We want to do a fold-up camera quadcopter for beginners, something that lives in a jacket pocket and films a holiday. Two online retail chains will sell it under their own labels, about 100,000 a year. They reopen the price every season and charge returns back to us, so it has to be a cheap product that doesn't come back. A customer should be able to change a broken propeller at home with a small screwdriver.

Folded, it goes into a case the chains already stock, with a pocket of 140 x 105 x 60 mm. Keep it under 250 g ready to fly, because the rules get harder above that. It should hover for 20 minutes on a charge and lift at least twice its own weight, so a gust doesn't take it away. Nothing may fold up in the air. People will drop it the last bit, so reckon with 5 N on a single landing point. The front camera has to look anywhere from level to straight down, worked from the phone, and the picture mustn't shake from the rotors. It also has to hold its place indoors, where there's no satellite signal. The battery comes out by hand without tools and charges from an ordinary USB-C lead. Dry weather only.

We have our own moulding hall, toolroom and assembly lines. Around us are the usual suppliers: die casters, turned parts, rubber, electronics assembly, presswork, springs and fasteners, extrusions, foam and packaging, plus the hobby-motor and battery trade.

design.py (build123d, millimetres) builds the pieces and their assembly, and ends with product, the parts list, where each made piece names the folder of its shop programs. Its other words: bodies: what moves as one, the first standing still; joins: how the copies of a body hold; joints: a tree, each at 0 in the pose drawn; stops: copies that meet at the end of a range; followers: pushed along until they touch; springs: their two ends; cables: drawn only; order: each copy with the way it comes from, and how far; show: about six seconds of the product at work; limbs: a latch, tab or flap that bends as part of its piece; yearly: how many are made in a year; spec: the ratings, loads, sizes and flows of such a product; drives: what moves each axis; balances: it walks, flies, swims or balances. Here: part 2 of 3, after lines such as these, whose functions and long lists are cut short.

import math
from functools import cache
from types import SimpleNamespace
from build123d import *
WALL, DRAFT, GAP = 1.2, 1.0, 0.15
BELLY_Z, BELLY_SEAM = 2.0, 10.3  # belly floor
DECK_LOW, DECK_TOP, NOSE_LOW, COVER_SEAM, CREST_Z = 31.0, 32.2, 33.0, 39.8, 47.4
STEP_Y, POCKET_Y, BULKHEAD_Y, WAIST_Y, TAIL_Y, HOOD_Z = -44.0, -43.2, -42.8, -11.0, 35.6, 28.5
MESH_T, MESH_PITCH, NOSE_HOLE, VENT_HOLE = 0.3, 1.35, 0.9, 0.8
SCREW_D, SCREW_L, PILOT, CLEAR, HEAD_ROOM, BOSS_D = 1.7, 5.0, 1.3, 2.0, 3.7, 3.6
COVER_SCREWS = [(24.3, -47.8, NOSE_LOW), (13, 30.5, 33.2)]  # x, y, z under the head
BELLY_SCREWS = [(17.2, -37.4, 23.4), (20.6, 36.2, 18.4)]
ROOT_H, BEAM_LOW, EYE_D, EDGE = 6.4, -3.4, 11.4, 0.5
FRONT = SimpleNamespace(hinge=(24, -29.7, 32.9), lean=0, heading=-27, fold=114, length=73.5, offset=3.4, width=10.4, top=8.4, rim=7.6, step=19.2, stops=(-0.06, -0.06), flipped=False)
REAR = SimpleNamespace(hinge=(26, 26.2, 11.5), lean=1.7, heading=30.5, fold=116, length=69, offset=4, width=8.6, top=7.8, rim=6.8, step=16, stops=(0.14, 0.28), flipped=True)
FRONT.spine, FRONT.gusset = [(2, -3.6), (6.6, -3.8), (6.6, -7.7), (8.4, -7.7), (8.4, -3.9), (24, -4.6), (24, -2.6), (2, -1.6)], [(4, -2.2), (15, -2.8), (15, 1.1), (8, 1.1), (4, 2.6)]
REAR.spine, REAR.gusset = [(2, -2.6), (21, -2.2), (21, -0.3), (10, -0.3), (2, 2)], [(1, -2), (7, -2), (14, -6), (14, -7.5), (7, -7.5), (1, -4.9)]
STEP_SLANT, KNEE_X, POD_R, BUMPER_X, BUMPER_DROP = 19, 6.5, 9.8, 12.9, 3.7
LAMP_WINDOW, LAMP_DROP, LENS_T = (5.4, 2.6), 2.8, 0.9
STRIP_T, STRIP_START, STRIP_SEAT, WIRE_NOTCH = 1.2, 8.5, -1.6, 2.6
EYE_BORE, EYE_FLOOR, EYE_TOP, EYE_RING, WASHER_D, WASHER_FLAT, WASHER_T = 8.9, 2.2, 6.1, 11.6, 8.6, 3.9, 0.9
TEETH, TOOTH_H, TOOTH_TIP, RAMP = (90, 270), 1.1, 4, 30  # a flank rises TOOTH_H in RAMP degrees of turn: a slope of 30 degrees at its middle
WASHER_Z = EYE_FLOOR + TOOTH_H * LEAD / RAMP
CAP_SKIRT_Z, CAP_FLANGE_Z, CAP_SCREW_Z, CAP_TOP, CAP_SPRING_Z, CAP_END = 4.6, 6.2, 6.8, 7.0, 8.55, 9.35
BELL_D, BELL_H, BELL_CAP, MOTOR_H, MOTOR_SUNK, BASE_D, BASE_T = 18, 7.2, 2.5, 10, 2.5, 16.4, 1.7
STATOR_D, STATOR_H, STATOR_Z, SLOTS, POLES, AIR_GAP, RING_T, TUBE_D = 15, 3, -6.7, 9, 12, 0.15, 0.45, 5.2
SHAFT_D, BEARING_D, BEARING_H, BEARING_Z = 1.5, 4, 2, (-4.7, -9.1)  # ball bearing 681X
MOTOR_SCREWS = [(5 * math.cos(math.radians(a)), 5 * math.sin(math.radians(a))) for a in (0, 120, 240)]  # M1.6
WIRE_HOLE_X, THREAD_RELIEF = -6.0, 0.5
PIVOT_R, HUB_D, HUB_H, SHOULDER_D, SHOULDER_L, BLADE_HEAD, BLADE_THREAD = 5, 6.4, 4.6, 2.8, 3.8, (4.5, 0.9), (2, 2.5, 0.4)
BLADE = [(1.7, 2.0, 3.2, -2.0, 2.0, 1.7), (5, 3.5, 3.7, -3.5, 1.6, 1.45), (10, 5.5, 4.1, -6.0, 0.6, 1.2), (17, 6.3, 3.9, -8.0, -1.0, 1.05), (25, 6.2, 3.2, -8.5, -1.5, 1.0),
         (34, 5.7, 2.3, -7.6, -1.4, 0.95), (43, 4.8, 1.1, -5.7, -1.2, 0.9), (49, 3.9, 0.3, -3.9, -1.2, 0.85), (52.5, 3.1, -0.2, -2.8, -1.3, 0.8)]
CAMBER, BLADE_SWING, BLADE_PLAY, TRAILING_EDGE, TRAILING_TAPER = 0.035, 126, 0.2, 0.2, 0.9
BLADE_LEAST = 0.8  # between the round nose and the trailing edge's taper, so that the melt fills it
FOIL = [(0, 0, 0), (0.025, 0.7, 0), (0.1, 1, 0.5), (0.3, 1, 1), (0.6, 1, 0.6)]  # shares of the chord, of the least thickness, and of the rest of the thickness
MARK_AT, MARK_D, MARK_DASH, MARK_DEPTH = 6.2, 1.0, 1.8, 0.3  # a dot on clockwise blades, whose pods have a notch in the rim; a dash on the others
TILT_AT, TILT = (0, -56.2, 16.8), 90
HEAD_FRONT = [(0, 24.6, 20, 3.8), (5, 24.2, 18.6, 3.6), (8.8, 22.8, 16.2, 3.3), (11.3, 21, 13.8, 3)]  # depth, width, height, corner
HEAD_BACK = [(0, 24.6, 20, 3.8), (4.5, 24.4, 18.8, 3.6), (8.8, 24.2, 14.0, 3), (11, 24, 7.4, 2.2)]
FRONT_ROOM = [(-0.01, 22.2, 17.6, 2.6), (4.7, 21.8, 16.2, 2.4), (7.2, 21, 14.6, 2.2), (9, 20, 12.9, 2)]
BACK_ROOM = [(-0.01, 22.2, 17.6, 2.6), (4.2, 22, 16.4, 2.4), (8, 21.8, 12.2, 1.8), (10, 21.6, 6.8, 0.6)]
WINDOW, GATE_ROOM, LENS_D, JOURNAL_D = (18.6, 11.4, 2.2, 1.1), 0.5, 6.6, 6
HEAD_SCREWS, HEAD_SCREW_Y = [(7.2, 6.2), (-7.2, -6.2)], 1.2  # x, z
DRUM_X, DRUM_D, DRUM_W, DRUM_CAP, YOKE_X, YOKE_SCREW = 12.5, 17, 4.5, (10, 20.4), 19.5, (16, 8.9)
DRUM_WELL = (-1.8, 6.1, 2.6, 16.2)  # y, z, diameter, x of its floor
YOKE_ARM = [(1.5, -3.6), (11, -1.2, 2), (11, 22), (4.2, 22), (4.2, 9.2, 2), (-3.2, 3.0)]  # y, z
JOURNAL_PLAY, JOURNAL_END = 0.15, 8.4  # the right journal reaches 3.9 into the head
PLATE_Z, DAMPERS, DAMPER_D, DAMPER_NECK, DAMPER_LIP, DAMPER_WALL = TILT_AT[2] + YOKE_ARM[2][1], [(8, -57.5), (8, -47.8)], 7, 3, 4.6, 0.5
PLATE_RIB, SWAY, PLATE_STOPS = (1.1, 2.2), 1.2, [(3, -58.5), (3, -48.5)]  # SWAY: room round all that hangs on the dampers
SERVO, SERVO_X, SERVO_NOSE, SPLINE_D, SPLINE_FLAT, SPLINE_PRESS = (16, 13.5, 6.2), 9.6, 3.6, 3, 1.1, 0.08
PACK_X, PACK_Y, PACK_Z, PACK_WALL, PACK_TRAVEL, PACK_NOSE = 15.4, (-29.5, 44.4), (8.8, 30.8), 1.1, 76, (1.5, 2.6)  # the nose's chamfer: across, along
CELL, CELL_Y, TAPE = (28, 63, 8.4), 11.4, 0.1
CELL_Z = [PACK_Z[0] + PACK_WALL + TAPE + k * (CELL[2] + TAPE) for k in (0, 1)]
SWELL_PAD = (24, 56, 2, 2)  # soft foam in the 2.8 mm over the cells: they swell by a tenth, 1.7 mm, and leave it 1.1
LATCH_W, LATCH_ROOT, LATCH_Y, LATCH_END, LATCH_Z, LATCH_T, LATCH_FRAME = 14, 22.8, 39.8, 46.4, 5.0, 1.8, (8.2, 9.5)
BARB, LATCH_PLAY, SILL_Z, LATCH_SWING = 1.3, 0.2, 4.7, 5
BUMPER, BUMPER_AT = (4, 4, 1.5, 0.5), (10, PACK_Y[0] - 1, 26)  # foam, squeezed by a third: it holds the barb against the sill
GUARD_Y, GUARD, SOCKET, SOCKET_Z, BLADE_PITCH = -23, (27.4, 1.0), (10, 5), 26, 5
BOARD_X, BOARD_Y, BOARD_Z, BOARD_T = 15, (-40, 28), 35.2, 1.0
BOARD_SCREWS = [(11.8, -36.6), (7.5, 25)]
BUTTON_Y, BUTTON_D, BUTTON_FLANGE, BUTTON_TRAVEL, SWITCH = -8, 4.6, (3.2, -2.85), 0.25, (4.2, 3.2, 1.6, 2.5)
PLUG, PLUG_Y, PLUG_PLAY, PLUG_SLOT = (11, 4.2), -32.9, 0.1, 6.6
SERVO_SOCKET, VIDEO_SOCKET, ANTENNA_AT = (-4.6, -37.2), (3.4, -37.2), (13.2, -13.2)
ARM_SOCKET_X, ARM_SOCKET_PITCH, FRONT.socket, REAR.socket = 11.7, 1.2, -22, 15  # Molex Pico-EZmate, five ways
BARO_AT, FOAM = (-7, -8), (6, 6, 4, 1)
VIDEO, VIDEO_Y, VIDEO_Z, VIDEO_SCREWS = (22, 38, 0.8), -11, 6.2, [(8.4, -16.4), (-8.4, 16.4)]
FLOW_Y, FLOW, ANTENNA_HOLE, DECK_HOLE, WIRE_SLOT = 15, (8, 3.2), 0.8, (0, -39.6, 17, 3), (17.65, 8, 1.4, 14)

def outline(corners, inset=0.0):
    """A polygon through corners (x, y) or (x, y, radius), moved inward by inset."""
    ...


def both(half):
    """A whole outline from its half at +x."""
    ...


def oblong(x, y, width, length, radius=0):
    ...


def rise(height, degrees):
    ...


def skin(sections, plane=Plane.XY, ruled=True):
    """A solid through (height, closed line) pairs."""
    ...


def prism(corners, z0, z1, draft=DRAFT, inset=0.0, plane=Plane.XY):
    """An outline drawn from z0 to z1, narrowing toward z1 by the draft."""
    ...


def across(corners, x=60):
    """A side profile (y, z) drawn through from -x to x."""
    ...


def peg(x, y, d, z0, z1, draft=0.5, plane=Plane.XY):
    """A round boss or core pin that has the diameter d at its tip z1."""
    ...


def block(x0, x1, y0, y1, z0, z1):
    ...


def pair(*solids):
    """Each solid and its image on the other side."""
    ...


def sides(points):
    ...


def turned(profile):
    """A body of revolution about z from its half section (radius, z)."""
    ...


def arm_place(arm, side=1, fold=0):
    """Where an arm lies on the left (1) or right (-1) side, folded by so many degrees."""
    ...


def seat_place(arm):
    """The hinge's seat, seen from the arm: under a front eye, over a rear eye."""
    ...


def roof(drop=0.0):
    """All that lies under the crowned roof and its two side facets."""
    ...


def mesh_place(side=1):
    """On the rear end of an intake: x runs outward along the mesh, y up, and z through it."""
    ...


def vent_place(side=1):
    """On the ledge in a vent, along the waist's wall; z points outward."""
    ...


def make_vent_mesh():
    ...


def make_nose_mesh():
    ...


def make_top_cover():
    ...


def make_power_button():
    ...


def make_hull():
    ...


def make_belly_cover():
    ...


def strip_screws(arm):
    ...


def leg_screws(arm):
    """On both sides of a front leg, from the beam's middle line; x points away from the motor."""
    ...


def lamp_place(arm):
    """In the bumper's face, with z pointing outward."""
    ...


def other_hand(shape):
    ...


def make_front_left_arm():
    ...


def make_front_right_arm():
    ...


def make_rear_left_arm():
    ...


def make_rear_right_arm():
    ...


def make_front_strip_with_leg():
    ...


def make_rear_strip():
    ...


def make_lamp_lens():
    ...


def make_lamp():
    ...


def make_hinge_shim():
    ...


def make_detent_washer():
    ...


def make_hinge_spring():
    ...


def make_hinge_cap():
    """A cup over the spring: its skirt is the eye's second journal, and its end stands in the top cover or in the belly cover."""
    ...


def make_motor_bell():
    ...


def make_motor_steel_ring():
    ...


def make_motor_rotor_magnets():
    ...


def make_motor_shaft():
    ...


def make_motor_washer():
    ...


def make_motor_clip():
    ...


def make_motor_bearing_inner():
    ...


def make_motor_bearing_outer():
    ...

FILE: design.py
def make_motor_base():
    seat, top, low = BEARING_D / 2, BEARING_Z[0], BEARING_Z[1] + BEARING_H
    with BuildPart() as base:
        add(turned([(seat, -MOTOR_H), (BASE_D / 2 - 0.3, -MOTOR_H), (BASE_D / 2, 0.3 - MOTOR_H), (BASE_D / 2, BASE_T - MOTOR_H), (3.1, BASE_T - MOTOR_H), (3.1, STATOR_Z), (TUBE_D / 2, STATOR_Z),
                    (TUBE_D / 2, top + BEARING_H - 0.2), (seat, top + BEARING_H - 0.2), (seat, top), (1.6, top), (1.6, low), (seat, low)]))
        with BuildSketch(Plane.XY.offset(-MOTOR_H)):
            with Locations(*MOTOR_SCREWS):
                Circle(0.8)
            with PolarLocations(-WIRE_HOLE_X, 3, 180):
                SlotOverall(4.4, 2.6, rotation=90)
        extrude(amount=BASE_T, mode=Mode.SUBTRACT)
    return base.part


@cache
def make_motor_stator():
    with BuildPart() as stator:
        with BuildSketch(Plane.XY.offset(STATOR_Z)):
            Circle(3.7)
            with PolarLocations(5.3, SLOTS):
                Rectangle(3.8, 1.3)
            with PolarLocations(7.3, SLOTS):
                Rectangle(1.0, 4.0)
            Circle(STATOR_D / 2, mode=Mode.INTERSECT)
            Circle(TUBE_D / 2, mode=Mode.SUBTRACT)
        extrude(amount=STATOR_H)
    return stator.part


def make_motor_winding():
    middle = STATOR_Z + STATOR_H / 2
    with BuildPart() as winding:
        with PolarLocations(0, SLOTS):
            add(skin([(4.0, outline(oblong(0, middle, 2.4, 4.2, 0.9))), (6.7, outline(oblong(0, middle, 3.6, 4.8, 1.3)))], Plane.YZ))
        add(turned([(3.6, STATOR_Z - 0.1), (4.4, STATOR_Z - 0.1), (4.4, STATOR_Z - 0.7), (3.6, STATOR_Z - 0.7)]))
        add(make_motor_stator(), mode=Mode.SUBTRACT)
    return winding.part


# ---- Blades

def blade_section(row, below=0):
    """An airfoil across the blade, or with below all that lies under its camber line."""
    x, y0, z0, y1, z1, thick = row
    chord = math.hypot(y1 - y0, z1 - z0)
    point = lambda t, up: Vector(x, y0 + (y1 - y0) * t, z0 + (z1 - z0) * t + 4 * CAMBER * chord * t * (1 - t) + up)
    if below:
        line = [point(t, 0) for t in (-0.15, 0.5, 1.15)]
        corners = [line[2], Vector(x, -20, line[2].Z), Vector(x, -20, -below), Vector(x, 20, -below), Vector(x, 20, line[0].Z), line[0]]
        return Wire([Edge.make_spline(line, parameters=[0, 1, 2]), *(Edge.make_line(a, b) for a, b in zip(corners, corners[1:]))])
    rows = [*FOIL, (1 - TRAILING_TAPER / chord, 1, 0)]
    half = lambda least, rest: (BLADE_LEAST * least + (thick - BLADE_LEAST) * rest) / 2 * chord / (y0 - y1)
    top, low = ([point(t, way * half(*shares)) for t, *shares in rows] for way in (1, -1))
    steps, tail = [math.sqrt(t) for t, *_ in FOIL] + [0.97], [top[-1], point(1, TRAILING_EDGE / 2), point(1, -TRAILING_EDGE / 2), low[-1]]
    return Wire([Edge.make_spline(top, parameters=steps), *(Edge.make_line(a, b) for a, b in zip(tail, tail[1:])), Edge.make_spline(low, parameters=steps)])


def blade_shape(mark):
    """The counter-clockwise blade, with a mark of that length beside its hub."""
    foil = Solid.make_loft([blade_section(row) for row in BLADE])
    top = max(point.Z for point, _ in foil.find_intersection_points(Axis((MARK_AT, 0, 0), (0, 0, 1))))
    with BuildPart() as blade:
        add([foil, peg(0, 0, HUB_D - 0.1, 0, HUB_H, 0.6)])
        add([peg(0, 0, SHOULDER_D + BLADE_PLAY, HUB_H, -1, 0), peg(0, 0, BLADE_HEAD[0] + 0.3, HUB_H + 1, SHOULDER_L - BLADE_PLAY, 1)], mode=Mode.SUBTRACT)
        with BuildSketch(Plane((MARK_AT, 0, top - MARK_DEPTH))):
            SlotOverall(mark, MARK_D) if mark > MARK_D else Circle(MARK_D / 2)
        extrude(amount=1, mode=Mode.SUBTRACT)
    return blade.part


def make_propeller_blade_ccw():
    return blade_shape(MARK_DASH)


def make_propeller_blade_cw():
    return other_hand(blade_shape(MARK_D))


BLADE_RECESS = [(a * u - b * v, b * u + a * v) for a, b in ((1, 0), (0, 1), (-1, 0), (0, -1)) for u, v in ((1.1, -0.25), (1.1, 0.25), (0.3, 0.3))]
RECESS_DEPTH = 1.1


def make_blade_screw():
    """Tightened with its shoulder on the bell at z = 0, so that the blade stays free; thread lock keeps it tight."""
    (head, high), (thread, length, pitch) = BLADE_HEAD, BLADE_THREAD
    top, neck = SHOULDER_L + high, (thread - 0.65 * pitch) / 2
    with BuildPart() as screw:
        add(turned([(0, -length), (thread / 2 - 0.25, -length), (thread / 2, 0.25 - length), (thread / 2, -pitch), (neck, -pitch), (neck, 0),
                    (SHOULDER_D / 2, 0), (SHOULDER_D / 2, SHOULDER_L), (head / 2, SHOULDER_L), (head / 2, top - 0.25), (head / 2 - 0.25, top), (0, top)]))
        with BuildSketch(Plane.XY.offset(top)):
            Polygon(*BLADE_RECESS, align=None)
        extrude(amount=-RECESS_DEPTH, mode=Mode.SUBTRACT)
    return screw.part


# ---- Camera

FORWARD = Plane.XZ  # x across, y up, z toward the nose


def head_half(rows, way, inset=0.0):
    """The front (way 1) or back (-1) of the head, or the room inside it."""
    return skin([(way * (d - inset * d / rows[-1][0]), outline(oblong(0, 0, w, h, r), inset)) for d, w, h, r in rows], FORWARD, False)


def journals():
    return Solid.make_cylinder(JOURNAL_D / 2, 30, Plane.YZ.offset(-15))


@cache
def make_camera_front():
    face = HEAD_FRONT[-1][0]
    with BuildPart() as ribs:  # bosses, the sensor's frame, and the roots of two tongues
        add([peg(x, z, BOSS_D, face, 0, plane=FORWARD) for x, z in HEAD_SCREWS])
        add(pair(prism(oblong(4.95, 0, 1.2, 6), face, face - 4.4, 0.5, plane=FORWARD)))
        add([prism(oblong(0, way * 8.7, 5, 2.6), face, 0, 0.5, plane=FORWARD) for way in (1, -1)])
        add(head_half(HEAD_FRONT, 1, WALL / 2), mode=Mode.INTERSECT)
    with BuildPart() as front:
        add(head_half(HEAD_FRONT, 1))
        add(head_half(FRONT_ROOM, 1), mode=Mode.SUBTRACT)
        add([ribs.part, *(prism(oblong(0, way * 8.05, 4, 1.1), 0.5, -1, 0, plane=FORWARD) for way in (1, -1))])
        add(prism(oblong(0, 0, WINDOW[0] + 0.2, WINDOW[1] + 0.2, WINDOW[2] + 0.1), face + 1, face - WINDOW[3], 0, plane=FORWARD), mode=Mode.SUBTRACT)
        add(prism(oblong(WINDOW[0] / 2, 0, 2 * GATE_ROOM, 3), face + 1, face - WINDOW[3], 0, plane=FORWARD), mode=Mode.SUBTRACT)  # room for the window's gate mark
        add([peg(x, z, PILOT, -1, 5, 0, FORWARD) for x, z in HEAD_SCREWS], mode=Mode.SUBTRACT)
        add([peg(0, 0, LENS_D + 0.3, face, face - 3, 0, FORWARD), journals()], mode=Mode.SUBTRACT)
    return front.part


@cache
def make_camera_back():
    depth = HEAD_BACK[-1][0]
    with BuildPart() as ribs:  # screw wells, and the servo's cradle
        add([peg(x, z, HEAD_ROOM + 2.1, -depth, 0, plane=FORWARD) for x, z in HEAD_SCREWS])
        for way in (1, -1):
            add([prism(oblong(x, way * (SERVO[2] / 2 + 4), 1.3, 8), -depth, -2, 0.5, plane=FORWARD) for x in (-2, 2)])
        add(prism(oblong(SERVO_X - SERVO[0] - 0.7, 0, 1.3, 5), -depth, -5, 0.5, plane=FORWARD))
        add(head_half(HEAD_BACK, -1, WALL / 2), mode=Mode.INTERSECT)
    with BuildPart() as back:
        add(head_half(HEAD_BACK, -1))
        add(head_half(BACK_ROOM, -1), mode=Mode.SUBTRACT)
        add(ribs.part)
        for x, z in HEAD_SCREWS:
            add([peg(x, z, HEAD_ROOM - 0.2, -depth - 1, -HEAD_SCREW_Y, plane=FORWARD), peg(x, z, CLEAR, -3, 1, 0, FORWARD)], mode=Mode.SUBTRACT)
        add(journals(), mode=Mode.SUBTRACT)
    return back.part


def make_camera_window():
    """A black face plate; the lens looks through its hole."""
    with BuildPart() as window:
        with BuildSketch():
            RectangleRounded(*WINDOW[:3])
        extrude(amount=WINDOW[3])
        with Locations((0, 0, WINDOW[3])):
            CounterSinkHole(LENS_D / 2 + 0.15, LENS_D / 2 + 0.55)
    return window.part


def make_front_camera_module():
    with BuildPart() as module:
        with BuildSketch():
            Rectangle(8.5, 8.5)
        extrude(amount=-4.6)
        add(turned([(0, 0), (LENS_D / 2, 0), (LENS_D / 2, 1.9), (2.4, 1.9), (1.6, 1.1), (1.1, 1.6, 2), (0, 1.7)]))
    return module.part


def make_tilt_servo():
    with BuildPart() as servo:
        add(prism(oblong(SERVO[1] / 2 - SERVO_NOSE, 0, SERVO[1], SERVO[2], 0.8), SERVO_X - SERVO[0], SERVO_X, 0, plane=Plane.YZ))
        add(peg(0, 0, SPLINE_D + 0.1, SERVO_X, SERVO_X - 2, 0, Plane.YZ), mode=Mode.SUBTRACT)
    return servo.part


def spline(press=0.0, end=SERVO_X + 4):
    shaft = peg(0, 0, SPLINE_D - press, SERVO_X - 2, end, 0, Plane.YZ)
    return shaft.cut(block(SERVO_X + 0.3, 20, -3, 3, SPLINE_FLAT - press / 2, 3))


def make_tilt_servo_output():
    with BuildPart() as output:
        add(spline())
        chamfer(output.faces().sort_by(Axis.X)[-1].edges(), 0.3)
    return output.part


def drum_body(wall=0.0):
    """A side drum and the arm that it hangs by; with wall, the room inside."""
    r, x0, x1, cap = DRUM_D / 2 - wall, DRUM_X - bool(wall), DRUM_X + DRUM_W - wall / 2, DRUM_CAP[0] / 2 - wall
    drum = turned([(0, x0), (r, x0), (r - 0.07, x1), (r - 1.3 + wall / 2, x1 + 1.2 - wall / 2), (cap + 0.3, x1 + 1.4 - wall / 2), (cap, DRUM_CAP[1] - wall - 0.4), (cap - 0.4, DRUM_CAP[1] - wall), (0, DRUM_CAP[1] - wall)])
    corners = [(y, z + 0.3 * (z > 19 and not wall), *r) for y, z, *r in YOKE_ARM]
    arm = prism(corners, x0, YOKE_X - wall, 1, wall, Plane.YZ) & block(0, 30, -20, 20, -20, YOKE_ARM[2][1])  # its top seats on the plate, and has no draft
    return drum.moved(Plane.YZ.location).fuse(arm)


@cache
def drum_shape(driven):
    top = YOKE_ARM[2][1]
    with BuildPart() as drum:
        add(drum_body())
        add(drum_body(WALL), mode=Mode.SUBTRACT)
        # journal and screw boss
        r, end = (JOURNAL_D - JOURNAL_PLAY) / 2, SERVO_X + 0.4 if driven else JOURNAL_END
        add(turned([(0, end), (r - 0.4, end), (r - rise(11 - end, 0.5), end + 0.4), (r + rise(9, 0.6), DRUM_CAP[1] - 0.6), (0, DRUM_CAP[1] - 0.6)]).moved(Plane.YZ.location))
        y, z, d, floor = DRUM_WELL
        add(peg(y, z, d + 2, DRUM_X + DRUM_W + 1, floor - 1, 0.5, Plane.YZ) & drum_body(WALL / 2))
        add(peg(y, z, d, DRUM_CAP[1], floor, 1, Plane.YZ), mode=Mode.SUBTRACT)
        add(prism([(YOKE_SCREW[1] - 1.8, top - 5.8), (YOKE_SCREW[1] + 1.6, top - 5.8), (YOKE_SCREW[1] + 1.6, top - 0.5), (YOKE_SCREW[1] - 1.8, top - 0.5)], YOKE_X - 0.5, DRUM_X, 0.5, plane=Plane.YZ))
        add(peg(*YOKE_SCREW, PILOT, top + 1, top - 4.6, 0), mode=Mode.SUBTRACT)
        if driven:
            add([spline(SPLINE_PRESS, SERVO_X + 4.3), peg(0, 0, 2, SERVO_X, DRUM_CAP[1] - 1.2, 0.5, Plane.YZ)], mode=Mode.SUBTRACT)
        else:  # the leads pass through this journal, and leave it by a slot
            add(peg(0, 0, JOURNAL_D - 2.5, end - 0.5, DRUM_CAP[1] - WALL, 0.5, Plane.YZ), mode=Mode.SUBTRACT)
            add(prism(oblong(2.4, 0, 3.2, 2.2), end - 0.5, DRUM_CAP[1] - WALL, 0.5, plane=Plane.YZ).moved(Rot(45, 0, 0)), mode=Mode.SUBTRACT)
            mirror(about=Plane.YZ, mode=Mode.REPLACE)
    return drum.part


def make_left_camera_drum():
    return drum_shape(True)


def make_right_camera_drum():
    return drum_shape(False)


def make_camera_plate():
    y, front, rear = (TILT_AT[1] + v for v in (YOKE_SCREW[1], YOKE_ARM[3][0] - 0.1 - WALL, YOKE_ARM[2][0] + 0.1 + WALL))
    with BuildPart() as plate:
        with BuildSketch():
            add(Face(outline(both([(11.3, DAMPERS[0][1] - 3.2, 3), (11.3, front, 0.6), (YOKE_X, front), (YOKE_X, rear)]))))
            with Locations(*sides(DAMPERS)):
                Circle(DAMPER_NECK / 2, mode=Mode.SUBTRACT)
            with Locations(*sides([(YOKE_SCREW[0], y)])):
                Circle(CLEAR / 2, mode=Mode.SUBTRACT)
        extrude(amount=WALL)
        for y in (front + 0.1, rear - PLATE_RIB[0] - 0.1):  # ribs that keep the yoke from opening
            add(block(0.1 - YOKE_X, YOKE_X - 0.1, y, y + PLATE_RIB[0], WALL, WALL + PLATE_RIB[1]))
        for y in (front, rear - WALL):  # lips that keep the drums' arms from turning
            add(pair(block(DRUM_X, YOKE_X, y, y + WALL, -1, 0)))
    return plate.part


def make_camera_damper():
    neck, lip, high = DAMPER_NECK / 2, DAMPER_LIP / 2, PLATE_Z - NOSE_LOW - WALL
    bore, bulge = neck - 0.7, DAMPER_D / 2
    with BuildPart() as damper:
        with BuildSketch(Plane.XZ):
            with BuildLine():
                foot = [(neck + 0.3, DAMPER_WALL), (bore, DAMPER_WALL), (bore, -WALL - 0.9), (neck, -WALL - 0.9), (lip, -WALL - 0.3), (lip, -WALL), (neck, -WALL), (neck, 0), (neck + 0.5, 0)]
                Polyline(*foot)
                Polyline(*[(r, high - z) for r, z in foot])
                for (r, z), middle in ((foot[-1], bulge), (foot[0], bulge - DAMPER_WALL)):
                    ThreePointArc((r, z), (middle, high / 2), (r, high - z))
            make_face()
        revolve(axis=Axis.Z)
    return damper.part


# ---- Battery

def hood(wall=0.0):
    """The battery's end, which is the aircraft's tail."""
    low, high = [(18.8, TAIL_Y + 0.2), (18.8, PACK_Y[1], 2.5)], [(18.2, TAIL_Y + 0.4), (18.2, 40.2, 2.5)]
    return skin([(HOOD_Z - 0.01 * bool(wall), outline(both(low), wall)), (47, outline(both(high), wall))]) & roof(wall * 1.25)


def pack_plan(end=PACK_Y[1]):
    return both([(PACK_X - PACK_NOSE[0], PACK_Y[0], 1.2), (PACK_X, PACK_Y[0] + PACK_NOSE[1], 3), (PACK_X, end, 1.5)])


def pack_body(z0, z1, draft, end=PACK_Y[1], inset=0.0):
    """The tray's or the lid's box, with the chamfers above and below its nose."""
    (low, high), (lift, run), y = PACK_Z, PACK_NOSE, PACK_Y[0]
    side = [(y + 3 * run, low - 2 * lift), (60, 0), (60, 40), (y + 3 * run, high + 2 * lift), (y - run, high - 2 * lift), (y - run, low + 2 * lift)]
    return prism(pack_plan(end), z0, z1, draft, inset) & prism(side, -30, 30, 0, inset, Plane.YZ)


@cache
def make_battery_lid():
    with BuildPart() as lid:
        add([hood(), pack_body(HOOD_Z, PACK_Z[1], 2, TAIL_Y + 3)])
        add([hood(WALL), pack_body(HOOD_Z - 1, PACK_Z[1] - PACK_WALL, 2, TAIL_Y + 3, PACK_WALL)], mode=Mode.SUBTRACT)
        # tongues that set it in the tray
        add(pair(prism(oblong(9, PACK_Y[0] + PACK_WALL + 0.65, 5, 1.1), PACK_Z[1] - 1.2, HOOD_Z - 1.2, 0), prism(oblong(PACK_X - PACK_WALL - 0.65, GUARD_Y + 1.7, 1.1, 2), PACK_Z[1] - 0.5, HOOD_Z - 1.2, 0)))
    return lid.part


def latch_gap():
    """Between the latch and the floor, which is the latch's stop."""
    top = LATCH_Z + LATCH_T
    return [(LATCH_ROOT, top, 0.6), (LATCH_END + 10, top - rise(LATCH_END + 10 - LATCH_ROOT, 0.6)), (LATCH_END + 10, PACK_Z[0] + 0.1), (LATCH_ROOT, PACK_Z[0] - 0.3, 0.6)]


def tray_notches():
    """For the blade socket and the charging socket."""
    notches = [(oblong(0, PACK_Y[0], SOCKET[0] + 0.2, 3.4), SOCKET_Z - SOCKET[1] / 2 - 0.1), (oblong(PACK_X, GUARD_Y - 2.1, 3.4, 3.3), 18.2)]
    return [prism(plan, z, HOOD_Z + 1, -3) for plan, z in notches]


@cache
def make_battery_tray():
    floor, (inner, outer), tip = PACK_Z[0] + PACK_WALL, LATCH_FRAME, LATCH_Z - BARB
    with BuildPart() as latch:  # a tongue with a barb, and a hook at its end that the thumb presses and pulls by
        add(across([(LATCH_ROOT - 0.5, PACK_Z[0] + 0.3), (LATCH_ROOT - 0.5, LATCH_Z), (LATCH_Y - 3.2, LATCH_Z), (LATCH_Y - 0.5, tip), (LATCH_Y, tip), (LATCH_Y, LATCH_Z),
                    (LATCH_END - 1.3, LATCH_Z), (LATCH_END - 1.2, LATCH_Z - 1.4, 0.3), (LATCH_END - 0.1, LATCH_Z - 1.4, 0.3), (LATCH_END, PACK_Z[0] - 1), (PACK_Y[1] - 0.6, PACK_Z[0] - 1), (PACK_Y[1] - 0.6, PACK_Z[0] + 0.3)]))
        add(prism(oblong(0, 35, LATCH_W, 40), PACK_Z[0] + 0.3, 3, 0.6), mode=Mode.INTERSECT)
        add(across(latch_gap()), mode=Mode.SUBTRACT)
    with BuildPart() as frame:  # carries the latch's root under the floor, and has a small ramp at its lower front edge
        add(prism([(outer, LATCH_ROOT - 1.8), (outer, PACK_Y[1] - 0.6), (inner, PACK_Y[1] - 0.6), (inner, LATCH_ROOT), (-inner, LATCH_ROOT), (-inner, PACK_Y[1] - 0.6), (-outer, PACK_Y[1] - 0.6), (-outer, LATCH_ROOT - 1.8)], PACK_Z[0] + 0.3, LATCH_Z, 0.6))
        add(across([(LATCH_ROOT - 2, LATCH_Z - 0.1), (LATCH_ROOT - 0.6, LATCH_Z - 0.1), (LATCH_ROOT - 2, LATCH_Z + 1)]), mode=Mode.SUBTRACT)
    with BuildPart() as tray:
        add([pack_body(HOOD_Z, PACK_Z[0], 0.6), frame.part, latch.part])
        add(pack_body(HOOD_Z + 0.1, floor, 0.6, inset=PACK_WALL), mode=Mode.SUBTRACT)
        for way in (1, -1):  # slots of the protection module
            add(pair(prism(oblong(PACK_X - 1.8, GUARD_Y + way * 1.2, 2.4, 1.2), floor - 0.3, 17, 0.5)))
        add(tray_notches(), mode=Mode.SUBTRACT)
    return tray.part


def foam_pad(width, length, thickness, corner):
    with BuildPart() as pad:
        with BuildSketch():
            RectangleRounded(width, length, corner)
        extrude(amount=thickness)
    return pad.part


def make_swell_pad():
    return foam_pad(*SWELL_PAD)


def make_battery_bumper():
    return foam_pad(*BUMPER)


def make_cell():  # a pouch of aluminium laminate
    with BuildPart() as cell:
        with BuildSketch(Plane.XZ):
            RectangleRounded(CELL[0], CELL[2], 2, align=(Align.CENTER, Align.MIN))
        extrude(amount=CELL[1] / 2, both=True)
    return cell.part


def contact_blades():
    """Two pointed blades."""
    x, tip = BLADE_PITCH / 2, PACK_Y[0] + 4.4
    plan = [(x - 0.3, PLUG_Y), (x + 0.3, PLUG_Y), (x + 0.3, tip - 0.8), (x + 0.1, tip), (x - 0.1, tip), (x - 0.3, tip - 0.8)]
    return pair(prism(plan, SOCKET_Z - 1.5, SOCKET_Z + 1.5, 0))


def contact_slots():
    x, y = BLADE_PITCH / 2, PACK_Y[0]
    sections = [(-y, outline(oblong(x, SOCKET_Z, 2, 4.4))), (-y - 1, outline(oblong(x, SOCKET_Z, 0.64, 3.8))), (-y - 5, outline(oblong(x, SOCKET_Z, 0.64, 3.8)))]
    return pair(skin(sections, Plane.XZ))


def make_protection_module():
    face, foot = GUARD_Y - GUARD[1] / 2, PACK_Z[0] + PACK_WALL
    with BuildPart() as module:
        add(block(-GUARD[0] / 2, GUARD[0] / 2, face, face + GUARD[1], foot, HOOD_Z))
        add(block(-SOCKET[0] / 2, SOCKET[0] / 2, PACK_Y[0], face, SOCKET_Z - SOCKET[1] / 2, SOCKET_Z + SOCKET[1] / 2))
        add(contact_slots(), mode=Mode.SUBTRACT)
        usb = oblong(face - 1.6, 22.8, 3.2, 8.9, 1.2)  # USB-C socket
        add(prism(usb, 8, PACK_X - 0.2, 0, plane=Plane.YZ))
        add(prism(usb, 8.8, PACK_X, 0, 0.3, Plane.YZ), mode=Mode.SUBTRACT)
        with BuildSketch(Plane.XZ.offset(-face)):
            with Locations((0, 16)), GridLocations(6, 0, 3, 1):
                Rectangle(4.4, 5)
        extrude(amount=1.5)
    return module.part


# ---- Boards and what sits on them

BOARD_PLAN = both([(BOARD_X, BOARD_Y[0], 2), (BOARD_X, BOARD_Y[1], 2)])


def make_flight_board():
    with BuildPart() as board:
        with BuildSketch():
            add(Face(outline(BOARD_PLAN)))
            with Locations(*sides(BOARD_SCREWS)):
                Circle(CLEAR / 2, mode=Mode.SUBTRACT)
            with Locations(ANTENNA_AT):
                Circle(ANTENNA_HOLE / 2, mode=Mode.SUBTRACT)
        extrude(amount=BOARD_T)
    return board.part


def make_battery_plug():
    with BuildPart() as plug:
        add(block(-PLUG[0] / 2, PLUG[0] / 2, PLUG_Y - PLUG[1] / 2, PLUG_Y + PLUG[1] / 2, SOCKET_Z - SOCKET[1] / 2, BOARD_Z))
        add(contact_blades())
    return plug.part


def make_power_switch():
    with BuildPart() as switch:
        Box(*SWITCH[:3], align=(Align.CENTER, Align.CENTER, Align.MIN))
        add(peg(0, 0, 2.5, SWITCH[2], SWITCH[2] - 0.4 - BUTTON_TRAVEL, 0), mode=Mode.SUBTRACT)
    return switch.part


def make_power_switch_stem():
    return turned([(0, SWITCH[2] - 0.4), (1.2, SWITCH[2] - 0.4), (1.2, SWITCH[3]), (0, SWITCH[3])])


def make_barometer_foam():
    return foam_pad(*FOAM)


def make_video_module():
    with BuildPart() as module:
        with BuildSketch():
            RectangleRounded(*VIDEO[:2], 1)
            with Locations(*VIDEO_SCREWS):
                Circle(0.85, mode=Mode.SUBTRACT)
        extrude(amount=VIDEO[2])
        with BuildSketch():  # encoder and radio, over the vents
            with Locations((0, -5), (0, 7)):
                Rectangle(9, 9)
        extrude(amount=-1.2)
        with BuildSketch(Plane.XY.offset(VIDEO[2])):  # sockets
            with Locations((-6.5, -16.5), (1, -16.5), (0, 16.5)):
                Rectangle(6, 4)
        extrude(amount=1.3)
    return module.part


def make_flow_camera():
    with BuildPart() as camera:
        with BuildSketch():
            Rectangle(FLOW[0], FLOW[0])
        extrude(amount=FLOW[1])
        add(turned([(0, 0), (2.2, 0), (2.2, -0.8), (1.2, -0.8), (0, -0.5)]))
    return camera.part


def tapping_screw(d, length):
    return turned([(0, -length), (0.09 * d, -length), (d / 2, 0.8 * d - length), (d / 2, 0), (0.95 * d, 0), (0.95 * d, 0.48 * d), (0.65 * d, 0.83 * d), (0, 0.83 * d)])


def make_shell_screw():
    return tapping_screw(SCREW_D, SCREW_L)


def make_module_screw():
    return tapping_screw(1.4, 4)

def make_motor_screw():
    return turned([(0, -3), (0.6, -3), (0.8, -2.8), (0.8, 0), (1.6, 0), (1.6, 0.58), (1.0, 1.3), (0, 1.3)])


# ---- Places

def corner(name, arm, side, rotor, swing):
    """One arm with its rotor; rotor and swing are the angles at which bell and blades stand."""
    place, hand = arm_place(arm, side), side * (-1 if arm.flipped else 1)
    motor = place * Pos(arm.length, -hand * arm.offset, arm.rim - MOTOR_SUNK + MOTOR_H)
    bell = motor * Rot(0, 0, rotor)
    return SimpleNamespace(name=name, arm=arm, side=side, hand=hand, place=place, seat=place * seat_place(arm), strip=place * Pos(0, -hand * arm.offset), motor=motor, bell=bell, rotor=rotor, swing=swing,
                           lamp=place * Pos(0, (1 - hand) * arm.offset) * lamp_place(arm), blades=[bell * Rot(0, 0, turn) * Pos(PIVOT_R, 0) * Rot(0, 0, swing) for turn in (0, 180)])


CORNERS = [corner("front left", FRONT, 1, 76, 7), corner("front right", FRONT, -1, -80, 0), corner("rear left", REAR, 1, 96, 5), corner("rear right", REAR, -1, 84, -2)]
FL, FR, RL, RR = CORNERS
CAMERA, UPSIDE_DOWN, BOARD_TOP = Pos(TILT_AT), Rot(180, 0, 0), BOARD_Z + BOARD_T
FACE = CAMERA * FORWARD.location * Pos(0, 0, HEAD_FRONT[-1][0])
SHELL_SCREWS = {
    "strip": [c.strip * Pos(x, 0, STRIP_SEAT) * UPSIDE_DOWN for c in CORNERS for x, _ in strip_screws(c.arm)],
    "leg": [c.strip * at * Pos(0, 0, BEAM_LOW) * UPSIDE_DOWN for c in CORNERS for at in leg_screws(c.arm)],
    "hinge": [c.seat * Pos(0, 0, CAP_SCREW_Z) for c in CORNERS],
    "board": [Pos(x, y, BOARD_TOP) for x, y in sides(BOARD_SCREWS)],
    "head": [CAMERA * Pos(x, HEAD_SCREW_Y, z) * Rot(-90, 0, 0) for x, z in HEAD_SCREWS],
    "drum": [Pos(x, TILT_AT[1] + y, PLATE_Z + WALL) for x, y in sides([YOKE_SCREW])],
    "cover": [Pos(at) * UPSIDE_DOWN for at in sides(COVER_SCREWS)],
    "belly": [Pos(at) * UPSIDE_DOWN for at in sides(BELLY_SCREWS)],
}

if __name__ == "__main__":
    front_strip, rear_strip, lens, lamp, mesh = make_front_strip_with_leg(), make_rear_strip(), make_lamp_lens(), make_lamp(), make_nose_mesh()
    shim, washer, spring, cap = make_hinge_shim(), make_detent_washer(), make_hinge_spring(), make_hinge_cap()
    base, stator, winding, outer, inner = make_motor_base(), make_motor_stator(), make_motor_winding(), make_motor_bearing_outer(), make_motor_bearing_inner()
    bell, ring, magnets, shaft, thrust, clip = make_motor_bell(), make_motor_steel_ring(), make_motor_rotor_magnets(), make_motor_shaft(), make_motor_washer(), make_motor_clip()
    blade_cw, blade_ccw, blade_screw, damper, cell = make_propeller_blade_cw(), make_propeller_blade_ccw(), make_blade_screw(), make_camera_damper(), make_cell()
    shell_screw, motor_screw, module_screw = make_shell_screw(), make_motor_screw(), make_module_screw()
    assembly = Compound(children=[
        Pos() * make_hull(),  # Hull-1
        Pos() * make_top_cover(),  # Top cover-1
        Pos() * make_belly_cover(),  # Belly cover-1
        *[mesh_place(side) * Pos(0, 0, -MESH_T * (side > 0)) * mesh for side in (1, -1)],  # Nose mesh
        *[vent_place(side) * make_vent_mesh() for side in (1, -1)],  # Vent mesh
        Pos(0, BUTTON_Y, CREST_Z) * make_power_button(),  # Power button-1
        FL.place * make_front_left_arm(),  # Front left arm-1
        FR.place * make_front_right_arm(),  # Front right arm-1
        RL.place * make_rear_left_arm(),  # Rear left arm-1
        RR.place * make_rear_right_arm(),  # Rear right arm-1
        *[c.strip * front_strip for c in (FL, FR)],  # Front strip with leg
        *[c.strip * rear_strip for c in (RL, RR)],  # Rear strip
        *[c.lamp * lens for c in CORNERS],  # Lamp lens
        *[c.lamp * Pos(0, -0.3, -WALL - LENS_T) * lamp for c in CORNERS],  # Lamp
        *[c.seat * shim for c in CORNERS],  # Hinge shim
        *[c.seat * Pos(0, 0, WASHER_Z) * washer for c in CORNERS],  # Detent washer
        *[c.seat * Pos(0, 0, WASHER_Z + WASHER_T) * spring for c in CORNERS],  # Hinge spring
        *[c.seat * cap for c in CORNERS],  # Hinge cap
        *[c.motor * base for c in CORNERS],  # Motor base
        *[c.motor * stator for c in CORNERS],  # Motor stator
        *[c.motor * winding for c in CORNERS],  # Motor winding
        *[c.motor * Pos(0, 0, z) * outer for c in CORNERS for z in BEARING_Z],  # Motor bearing outer
        *[c.bell * Pos(0, 0, z) * inner for c in CORNERS for z in BEARING_Z],  # Motor bearing inner
        *[c.bell * bell for c in CORNERS],  # Motor bell
        *[c.bell * ring for c in CORNERS],  # Motor steel ring
        *[c.bell * magnets for c in CORNERS],  # Motor rotor magnets
        *[c.bell * shaft for c in CORNERS],  # Motor shaft
        *[c.bell * thrust for c in CORNERS],  # Motor washer
        *[c.bell * clip for c in CORNERS],  # Motor clip
        *[c.motor * Pos(x, y, -MOTOR_H - WALL) * UPSIDE_DOWN * motor_screw for c in CORNERS for x, y in MOTOR_SCREWS],  # Motor screw, nylon patch
        *[at * blade_cw for c in (FL, RR) for at in c.blades],  # Propeller blade CW
        *[at * blade_ccw for c in (FR, RL) for at in c.blades],  # Propeller blade CCW
        *[at * blade_screw for c in CORNERS for at in c.blades],  # Blade screw, thread lock
        CAMERA * make_camera_front(),  # Camera front-1
        CAMERA * make_camera_back(),  # Camera back-1
        FACE * Pos(0, 0, -WINDOW[3]) * make_camera_window(),  # Camera window-1
        FACE * Pos(0, 0, -WINDOW[3] - WALL) * make_front_camera_module(),  # Front camera module-1
        CAMERA * make_tilt_servo(),  # Tilt servo-1
        CAMERA * make_tilt_servo_output(),  # Tilt servo output-1
        CAMERA * make_left_camera_drum(),  # Left camera drum-1
        CAMERA * make_right_camera_drum(),  # Right camera drum-1
        Pos(0, 0, PLATE_Z) * make_camera_plate(),  # Camera plate-1
        *[Pos(x, y, NOSE_LOW + WALL) * damper for x, y in sides(DAMPERS)],  # Camera damper
        Pos(0, 0, BOARD_Z) * make_flight_board(),  # Flight board-1
        Pos() * make_battery_plug(),  # Battery plug-1
        Pos(0, BUTTON_Y, BOARD_TOP) * make_power_switch(),  # Power switch-1
        Pos(0, BUTTON_Y, BOARD_TOP) * make_power_switch_stem(),  # Power switch stem-1
        Pos(*BARO_AT, BOARD_TOP) * make_barometer_foam(),  # Barometer foam-1
        Pos(0, VIDEO_Y, VIDEO_Z) * make_video_module(),  # Video module-1
        Pos(0, FLOW_Y, BELLY_Z + WALL) * make_flow_camera(),  # Flow camera-1
        Pos() * make_battery_tray(),  # Battery tray-1
        Pos() * make_battery_lid(),  # Battery lid-1
        *[Pos(0, CELL_Y, z) * cell for z in CELL_Z],  # Cell
        Pos(0, CELL_Y, CELL_Z[1] + CELL[2]) * make_swell_pad(),  # Swell pad-1
        *[Pos(at) * Rot(-90, 0, 0) * make_battery_bumper() for at in sides([BUMPER_AT])],  # Battery bumper
        Pos() * make_protection_module(),  # Protection module-1
        *[at * shell_screw for places in SHELL_SCREWS.values() for at in places],  # Shell screw
        *[Pos(x, VIDEO_Y + y, VIDEO_Z + VIDEO[2]) * module_screw for x, y in VIDEO_SCREWS],  # Module screw
    ])


# ---- Product

def spot(place, x=0, y=0, z=0):
    return [round(v, 3) for v in (place * Pos(x, y, z)).position]


def way(place, x=0, y=0, z=1):
    return [round(v, 5) for v in ((place * Pos(x, y, z)).position - place.position).normalized()]


def copies(name, count, first=1):
    return [f"{name}-{k}" for k in range(first, first + count)]


def made(name, material="ABS", finish="#d2d3d5 plastic", **more):
    return {name: {"folder": name.split(",")[0].lower().replace(" ", "_"), "material": material, "finish": finish, **more}}


def bought(name, what, finish, material, grams, **more):
    return {name: {"bought": what, "finish": finish, "material": material, "grams": grams, **more}}


def tapped(x, y, z0, z1, d, pitch, male=False):
    return {"male": male, "d": d, "pitch": pitch, "from": [x, y, z0], "to": [x, y, z1]}


MOTOR = "brushless outrunner motor 1503, 2700 KV, 7.4 V, 3 A, 9 slots 12 poles, sensorless"
TILT_SERVO = "micro servo 1.7 g, 5 V, 0.01 N m, with gearbox and potentiometer"
TACT = "tactile switch 4.2 x 3.2, 1.6 N, 12 V 50 mA"
BLACK, DARK = "#161618 plastic", "#3b3c3e plastic"
pieces = {
    **made("Hull"), **made("Top cover"), **made("Belly cover"), **made("Power button"),
    **made("Nose mesh", "aluminium 5052-H32", "black paint"), **made("Vent mesh", "aluminium 5052-H32", "black paint"),
    **made("Front left arm", "PC-ABS"), **made("Front right arm", "PC-ABS"), **made("Rear left arm", "PC-ABS"), **made("Rear right arm", "PC-ABS"),
    **made("Front strip with leg", "PC-ABS"), **made("Rear strip", "PC-ABS"),
    **made("Lamp lens", "PC", "#e4e6e8 plastic"), **made("Detent washer", "acetal (POM)", "white plastic"), **made("Hinge cap", "acetal (POM)", "black plastic"),
    **made("Hinge spring", "spring steel", "steel"), **made("Propeller blade CW", "PA6-GF30", DARK), **made("Propeller blade CCW", "PA6-GF30", DARK),
    **made("Blade screw, thread lock", "cold-heading steel C10C", "nickel", threads=[tapped(0, 0, -BLADE_THREAD[2], -BLADE_THREAD[1], *BLADE_THREAD[::2], True)]),
    **made("Camera front", finish=BLACK), **made("Camera back", finish=BLACK), **made("Camera window", "acrylic", "#0e0e10 plastic"),
    **made("Left camera drum", "PC-ABS", BLACK), **made("Right camera drum", "PC-ABS", BLACK), **made("Camera plate", finish=BLACK),
    **made("Flight board", "FR4", "green"), **made("Barometer foam", "foam", "black foam"), **made("Battery tray"), **made("Battery lid"),
    **made("Swell pad", "foam", "black foam"), **made("Battery bumper", "foam", "black foam"),
    **bought("Lamp", "LED 3528 with leads, 2 V 10 mA", "white plastic", "PC", 0.05),
    **bought("Hinge shim", "PTFE shim washer 5.2 x 10 x 0.3", "white plastic", "PTFE", 0.04),
    **bought("Motor base", MOTOR, "#303032 paint", "aluminium 6061-T6", 0.95, threads=[tapped(x, y, -MOTOR_H, BASE_T - MOTOR_H, 1.6, 0.35) for x, y in MOTOR_SCREWS]),
    **bought("Motor stator", MOTOR, "#3d5a34 paint", "electrical steel M270-35A", 1.85),
    **bought("Motor winding", MOTOR, "copper", "copper", 1.5),
    **bought("Motor bearing outer", MOTOR, "steel", "bearing steel 100Cr6", 0.09),
    **bought("Motor bearing inner", MOTOR, "steel", "bearing steel 100Cr6", 0.04),
    **bought("Motor bell", MOTOR, "aluminium", "aluminium 6061-T6", 0.85, threads=[tapped(x, 0, -THREAD_RELIEF, -BELL_CAP, *BLADE_THREAD[::2]) for x in (PIVOT_R, -PIVOT_R)]),
    **bought("Motor steel ring", MOTOR, "aluminium", "steel DC01", 1.2),
    **bought("Motor rotor magnets", MOTOR, "nickel", "neodymium", 1.1),
    **bought("Motor shaft", MOTOR, "steel", "stainless steel 420", 0.14),
    **bought("Motor washer", MOTOR, "brass", "brass C260", 0.005),
    **bought("Motor clip", MOTOR, "blackened steel", "spring steel", 0.01),
    **bought("Front camera module", "camera module 1080p, 8.5 x 8.5, 2.8 V 0.2 W, with lens and lead", "#33465a plastic", "PC", 0.7),
    **bought("Tilt servo", TILT_SERVO, "#22304a plastic", "PC", 1.6), **bought("Tilt servo output", TILT_SERVO, "white plastic", "acetal (POM)", 0.1),
    **bought("Camera damper", "hollow gimbal damper ball 7 x 4.6, silicone 30 Shore A, 0.4 N/mm", "black rubber", "silicone", 0.1),
    **bought("Battery plug", "blade connector, 2 poles, 5 mm pitch, 15 A", "black plastic", "PA6-GF30", 1.0),
    **bought("Power switch", TACT, "steel", "PA6-GF30", 0.05), **bought("Power switch stem", TACT, "black plastic", "PA6-GF30", 0.01),
    **bought("Video module", "WiFi video module 2.4 GHz with optical flow, 5 V 1.2 W", "#1d4a8a plastic", "FR4", 2.5),
    **bought("Flow camera", "downward camera module VGA, 8 x 8, 2.8 V 0.1 W, with lead", "black plastic", "PC", 0.4),
    **bought("Cell", "lithium polymer battery cell 842863, 3.7 V 1.6 Ah, 15 C", "aluminium", "aluminium 3003-H14", 30),
    **bought("Protection module", "2S protection, balancing and USB-C charging module, 15 A, with fuse, thermistor and blade socket", "#1c5c34 plastic", "FR4", 2.8),
    "Shell screw": {"bought": "TAPPING 1.7x5"}, "Module screw": {"bought": "TAPPING 1.4x4"}, "Motor screw, nylon patch": {"bought": "ISO7045 M1.6x3"},
}

screws, count = {}, 1
for use, places in SHELL_SCREWS.items():
    screws[use], count = copies("Shell screw", len(places), count), count + len(places)

UP, DOWN = [0, 0, 1], [0, 0, -1]
HEAD = ["Camera front-1", "Camera back-1", "Camera window-1", "Front camera module-1", "Tilt servo-1", *screws["head"]]
bodies = {"frame": ["Hull-1"], "camera": HEAD, "button": ["Power button-1", "Power switch stem-1"], "battery": ["Battery tray-1", "Battery lid-1", "Cell-1", "Cell-2", "Swell pad-1", "Protection module-1"]}
joints, stops, drives, followers, springs, joins, arm_steps, hinge_steps, blade_steps, stowed = [], [], [], [], [], [], [], [], [], {}
for k, c in enumerate(CORNERS):
    n, up, down = k + 1, way(c.place), way(c.place, z=-1)
    arm, strip = f"{c.name.capitalize()} arm-1", ("Rear strip" if c.arm.flipped else "Front strip with leg") + f"-{k % 2 + 1}"
    blades = copies("Propeller blade " + ("CW" if c.hand > 0 else "CCW"), 2, 1 + 2 * (k // 2))
    blade_screws, motor_screws = copies("Blade screw, thread lock", 2, 2 * k + 1), copies("Motor screw, nylon patch", 3, 3 * k + 1)
    strip_fixings = screws["strip"][2 * k:2 * n] + screws["leg"][2 * k:2 * n]
    fixed = [f"Motor base-{n}", f"Motor stator-{n}", f"Motor winding-{n}", *copies("Motor bearing outer", 2, 2 * k + 1)]
    turning = [*(f"Motor {part}-{n}" for part in ("bell", "steel ring", "rotor magnets", "shaft", "washer", "clip")), *copies("Motor bearing inner", 2, 2 * k + 1)]
    hinge, rotor, detent = f"{c.name} arm", f"{c.name} rotor", f"{c.name} detent"
    bodies |= {hinge: [arm, strip, f"Lamp lens-{n}", f"Lamp-{n}", *fixed, *motor_screws, *strip_fixings], rotor: turning + blade_screws, detent: [f"Detent washer-{n}"]}
    # Folded, the bell stands across the arm and both blades lie back along it.
    stowed[c.name] = {rotor: math.copysign(90, c.rotor) - c.rotor}
    for j, (blade, at) in enumerate(zip(blades, c.blades)):
        name = f"{c.name} blade {j + 1}"
        bodies[name] = [blade]
        stowed[c.name][name] = math.copysign(92, c.rotor) * (1 - 2 * j) - c.swing
        joints.append({"name": name, "type": "hinge", "on": rotor, "moves": name, "at": spot(at), "axis": up, "range": [-BLADE_SWING - c.swing, BLADE_SWING - c.swing], "holds_by": "load"})
    joints.append({"name": hinge, "type": "hinge", "on": "frame", "moves": hinge, "at": spot(c.place), "axis": up if c.hand > 0 else down, "range": [0, c.arm.fold], "holds_by": [f"Detent washer-{n}", arm], "lifted": True})
    joints.append({"name": rotor, "type": "hinge", "on": hinge, "moves": rotor, "at": spot(c.motor), "axis": up})
    joints.append({"name": detent, "type": "slide", "on": "frame", "moves": detent, "at": spot(c.seat, z=WASHER_Z), "axis": way(c.seat), "range": [EYE_FLOOR - WASHER_Z, EYE_FLOOR + TOOTH_H - WASHER_Z + 0.05]})
    stops += [{"joint": hinge, "at": end, "between": [arm, "Hull-1"]} for end in (0, c.arm.fold)]
    drives.append({"joint": rotor, "by": [f"Motor stator-{n}", f"Motor rotor magnets-{n}"], "rated": 0.006, "peak": 0.01, "speed": 72000})
    followers.append({"joint": detent, "between": [f"Detent washer-{n}", arm], "toward": -1})
    springs.append({"copy": f"Hinge spring-{n}", "from": [detent, spot(c.seat, z=WASHER_Z + WASHER_T)], "to": ["frame", spot(c.seat, z=CAP_SPRING_Z)]})
    joins += [[f"Lamp lens-{n}", arm, "glue"], [f"Lamp-{n}", f"Lamp lens-{n}", "glue"]]
    inward = [[v * 1.5 for v in way(c.place, -1, 0, 0)], [v * 10 for v in down]]
    arm_steps.append({"group": hinge, "steps": [
        {"put": [arm]}, {"put": [f"Lamp lens-{n}"], "path": inward}, {"put": [f"Lamp-{n}"], "from": down, "travel": 10}, {"put": fixed + turning, "from": up, "travel": 15},
        {"put": motor_screws, "from": down, "travel": 12}, {"put": [strip], "from": down, "travel": 10}, {"put": strip_fixings, "from": down, "travel": 10}]})
    hinge_steps += [{"put": [part], "from": way(c.seat), "travel": 20} for part in (f"Hinge shim-{n}", "@" + hinge, f"Detent washer-{n}", f"Hinge spring-{n}", f"Hinge cap-{n}", screws["hinge"][k])]
    blade_steps += [{"put": blades, "from": up, "travel": 12}, {"put": blade_screws, "from": up, "travel": 12}]
for c in CORNERS:  # the rear arms fold first
    first = {} if c.arm.flipped else {**stowed["rear" + c.name[5:]], f"rear{c.name[5:]} arm": REAR.fold}
    next(j for j in joints if j["name"] == f"{c.name} arm")["after"] = stowed[c.name] | first

joints += [
    {"name": "camera tilt", "type": "hinge", "on": "frame", "moves": "camera", "at": TILT_AT, "axis": [1, 0, 0], "range": [0, TILT]},
    {"name": "button", "type": "slide", "on": "frame", "moves": "button", "at": [0, BUTTON_Y, CREST_Z], "axis": DOWN, "range": [0, BUTTON_TRAVEL], "holds_by": ["Power switch-1", "Power switch stem-1"]},
    # The barb of the tray's latch catches on the sill of the belly cover.
    {"name": "battery", "type": "slide", "on": "frame", "moves": "battery", "at": [0, 0, 20], "axis": [0, 1, 0], "range": [0, PACK_TRAVEL], "comes_out": True, "after": {"latch": LATCH_SWING}, "holds_by": ["Battery tray-1", "Belly cover-1"]},
]
spin = lambda turns: {f"{c.name} rotor": stowed[c.name][f"{c.name} rotor"] - c.hand * 360 * turns for c in CORNERS}

#   Each motor has a speed controller of its own with six transistors (5 A), and three wires of 28 AWG that end with the lamp's two in one keyed plug (J2 to J5).
#   The floating phase gives the rotor's place, so it has no encoder and no brake; a controller that loses its signal stops its motor.
#   A rotor hovers at 8,000 rpm and 4.5 mN m (0.5 N), and lifts 1.1 N at 12,000 rpm and 10 mN m (3 A in the winding). The board sheds 1.5 W in a hover.
# 5 V, 1 A from the board's step-down converter, latched on by the power button; 0.7 A is drawn at most: tilt servo (0.3 A stalled, three wires
#   from J6, with its potentiometer inside), video module (0.24 A, four-core lead from J7), which feeds both cameras by their leads, and the 3.3 V regulator.
# 3.3 V, 0.2 A on the board; 0.13 A is drawn: flight controller, speed controllers, inertial sensor, barometer, radio, and four lamps (9 mA each).
def wire(d, finish, *through):
    return {"d": d, "finish": finish + " rubber", "through": [[body, [round(v, 2) for v in at], list(heading)] for body, at, heading in through]}


def arm_wire(c, k):
    """Wires 0 to 2 are an arm's phases, and 3 and 4 its lamp's. Each wraps round the eye, which gives it slack."""
    arm, phase = c.arm, k < 3
    x, y, seat = arm.length, -arm.offset, arm.rim - MOTOR_SUNK
    handed = lambda x, y, z: (x, c.hand * y, z)
    on_arm = lambda at, heading: (f"{c.name} arm", spot(c.place, *handed(*at)), way(c.place, *handed(*heading)))
    on_hull = lambda at, heading: ("frame", (c.side * at[0], *at[1:]), (c.side * heading[0], *heading[1:]))
    z, wrap = 0.45 + 0.75 * (k % 3), EYE_D / 2 + (0.9 if phase else 1.6)
    beside = c.side * ARM_SOCKET_PITCH * (-2, 0, 2, -1, 1)[k]  # its place in the plug
    pad, level = arm.socket + beside, BOARD_TOP + 0.7
    aside = -1 if arm.flipped else 1  # the side of the bosses and the spine that they pass on
    lane = y + aside * (2.1 if phase else 2.75)
    if phase:
        start = [on_arm((x + WIRE_HOLE_X + 0.4, y + 1.1 * (1 - k), seat + 2.1), (0, 0, -1)), on_arm((x + WIRE_HOLE_X + 0.4, y + 1.1 * (1 - k), seat - 0.6), (0, 0, -1)), on_arm((x - 9.5, y + 1.1 * (1 - k) + 0.4 * aside, z), (-1, 0.2 * aside, 0))]
    else:
        start = [on_arm((x + BUMPER_X - 4, y + 1.6 * (k - 3.5), arm.rim - 6.8), (-1, 0, 0)), on_arm((x - 4, y + 2.2 * aside, z - 0.6), (-1, 0, 0))]
    channel = [on_arm((u, lane, z), (-1, 0, 0)) for u, _ in strip_screws(arm)[::-1]]
    round_eye = lambda angle, turn: on_arm(Vector(wrap, 0, z).rotate(Axis.Z, angle), Vector(0, turn).rotate(Axis.Z, angle))
    if arm.flipped:  # behind the eye, and in a loop through the hinge's housing, outside the battery's tunnel
        root = [on_arm((12, y + (0.3 if phase else -1.2), z), (-1, 0, 0)), round_eye(-60, -1), *(("frame", *round_eye(angle, -1)[1:]) for angle in (-64, -115))]
        x, high, slot = 18.9 if phase else 18.1, arm.hinge[2] + z, WIRE_SLOT[1] + 4.5 + 0.7 * beside
        inside = [on_hull((x, 22, high), (0, -1, 0)), on_hull((x, 15.5, high), (0, -1, 0)), on_hull((x, 13.8 - 3 + z, 16.4), (0, 0, 1)), on_hull((x, 16, 20.6 - z), (0, 1, 0)),
                  on_hull((x, 20.4 + z, 22.4), (0, 0, 1)), on_hull((x - 0.6, 18.5, 24 + z), (0, -1, 0)), on_hull((WIRE_SLOT[0], slot, 29.5), (0, 0, 1)),
                  on_hull((WIRE_SLOT[0], slot, 33.2), (0, 0, 1)), on_hull((15.2, pad - 0.3, level), (-1, 0.3, 0))]
    else:
        root = [on_arm((9.2, lane + 0.35, z), (-1, 0.2, 0)), round_eye(45, 1)]
        inside = [on_hull((21.5, -19.2 + 0.3 * beside, 35 + 0.3 * z), (-1, 0.2, 0.3)), on_hull((16, pad, level), (-1, -0.2, 0.1))]
    land = on_hull((ARM_SOCKET_X, pad, BOARD_TOP + 0.4), (-1, 0, -0.1))
    return wire(0.7 if phase else 0.5, ("black", "red", "blue", "white", "grey")[k], *start, *channel, *root, *inside, land)


def head_lead(d, colour, inside, lane, *rest):
    """Out of the head along the tilt axis, up the right drum's arm, and back between the dampers."""
    at = lambda x, y, z: (x, TILT_AT[1] + y, TILT_AT[2] + z)
    x, z = -15.9 + 1.4 * lane, 19.3 - 0.8 * lane
    return wire(d, colour, *(("camera", at(*point), heading) for point, heading in inside), ("camera", at(-8.4, lane, -lane), (-1, 0, 0)), ("frame", at(-13, lane, -lane), (-1, 0, 0)),
                ("frame", at(-15.9 + lane, 3 + 0.6 * lane, 3 - 0.6 * lane), (0, 1, 1)), ("frame", at(x, 6.2, 10), (0, 0, 1)), ("frame", at(x, 6.2, 15.5), (0, 0, 1)),
                ("frame", at(-11.7, 5.8, z), (1, -0.8, 0)), ("frame", at(-8, 3.55, z), (1, 0, 0)), ("frame", at(-2.6 + lane, 9, z), (0, 1, 0)), *(("frame", *point) for point in rest))


def to_belly(x, socket, side):
    """Down through the deck, and in a service loop through the chest to a socket of the video module: the belly cover comes 50 mm off with it plugged in."""
    y = DECK_HOLE[1]
    return [((x, y - 1.2, 35), (0, 0.2, -1)), ((x, y, 31), (0, 0, -1)), ((x, y, 25), (0, 0, -1)), ((side * 7, y, 21.5), (side, 0, 0)), ((side * 12.8, y + 3, 20.5), (0, 1, -0.3)), ((side * 7, y + 6.6, 19), (-side, 0, 0)),
            ((side * 1.2, y + 3.6, 18), (0, -1, -0.3)), ((side * 7, y, 16.5), (side, 0, 0)), ((side * 12.8, y + 3, 15.5), (0, 1, -0.3)), ((side * 7, y + 6.6, 14.5), (-side, 0, 0)),
            ((side * 1.8, y + 4.6, 13.5), (-0.2 * side, -1, -0.5)), ((socket, y + 5, 10), (0, 1, -1)), ((socket, VIDEO_Y - 18.5, VIDEO_Z + 1.5), (0, 1, 0))]


cables = [
    *(arm_wire(c, k) for c in CORNERS for k in range(5)),
    head_lead(0.8, "black", [((-4.25, -5.2, 0), (-1, 0, 0)), ((-7.2, -3, 0.3), (0, 1, 0))], -0.55, *to_belly(-3.2, -6.5, -1)),  # camera
    *(head_lead(0.4, colour, [((SERVO_X - SERVO[0], 1 + 0.4 * k, -1 - 0.4 * k), (-1, 0, 0))], 0.35 + 0.3 * k, ((-2.4 + 0.5 * k, -41.9, 38.6), (0, 0.3, 1)), ((-4 + k, -39.4, 43), (0, 1, 0)), ((SERVO_SOCKET[0] + k, SERVO_SOCKET[1], BOARD_TOP + 0.4), (0, 0, -1)))
      for k, colour in ((-1, "brown"), (0, "red"), (1, "orange"))),  # servo
    wire(0.8, "white", ("frame", (*VIDEO_SOCKET, BOARD_TOP + 0.4), (0, 0, 1)), ("frame", (VIDEO_SOCKET[0], -39.4, 43), (0, -1, 0)), *(("frame", *point) for point in to_belly(VIDEO_SOCKET[0], 1, 1))),
    wire(0.3, "brown", ("frame", (0, FLOW_Y - FLOW[0] / 2, BELLY_Z + 4.1), (0, -1, 0)), ("frame", (0, VIDEO_Y + 18.5, VIDEO_Z + 1.3), (0, -1, 0))),  # flow camera, flat
    wire(0.6, "white", ("frame", (*ANTENNA_AT, BOARD_TOP), (0, 0, 1)), ("frame", (ANTENNA_AT[0], ANTENNA_AT[1] + 5, 41.5), (0, 1, 0)), ("frame", (ANTENNA_AT[0], ANTENNA_AT[1] + 28, 41.5), (0, 1, 0))),  # radio antenna
    wire(0.6, "grey", ("frame", (6, VIDEO_Y - 18.5, VIDEO_Z + 1.1), (0, -1, 0.3)), ("frame", (12.6, -33, 9.6), (1, 0, 0.5)), ("frame", (18.5, -30, 14), (0, 0.5, 1)), ("frame", (18.5, -27, 30), (0, 0, 1))),  # video antenna
    *(wire(1.2, colour, ("battery", (x, CELL_Y - CELL[1] / 2, z + CELL[2] / 2), (0, -1, 0)), ("battery", (x, GUARD_Y + 1.7, z + CELL[2] / 2 + 1.5), (0, 0, 1)), ("battery", (x, GUARD_Y + GUARD[1] / 2, z + CELL[2] / 2 + 3), (0, -1, 0)))
      for x, colour in ((7, "red"), (-7, "black")) for z in CELL_Z),  # the cells' tabs, folded
]

product = {
    "name": "Folding brushless camera quadcopter drone",
    "yearly": 100000,
    "balances": True,
    "pieces": pieces,
    "bodies": bodies,
    "joints": joints,
    "stops": stops + [{"joint": "button", "at": BUTTON_TRAVEL, "between": ["Power switch stem-1", "Power switch-1"]}],
    "drives": drives + [{"joint": "camera tilt", "by": ["Tilt servo output-1", "Tilt servo-1"], "rated": 0.005, "peak": 0.01, "speed": 40}],
    "followers": followers,
    "springs": springs,
    "limbs": [{"name": "latch", "of": "Battery tray-1", "box": [[-LATCH_W / 2 - 0.4, LATCH_ROOT + 0.7, LATCH_Z - 2], [LATCH_W / 2 + 0.4, LATCH_END + 1, LATCH_Z + LATCH_T + 0.3]],
               "at": [0, LATCH_ROOT, LATCH_Z + LATCH_T / 2], "axis": [1, 0, 0], "range": [0, LATCH_SWING]}],
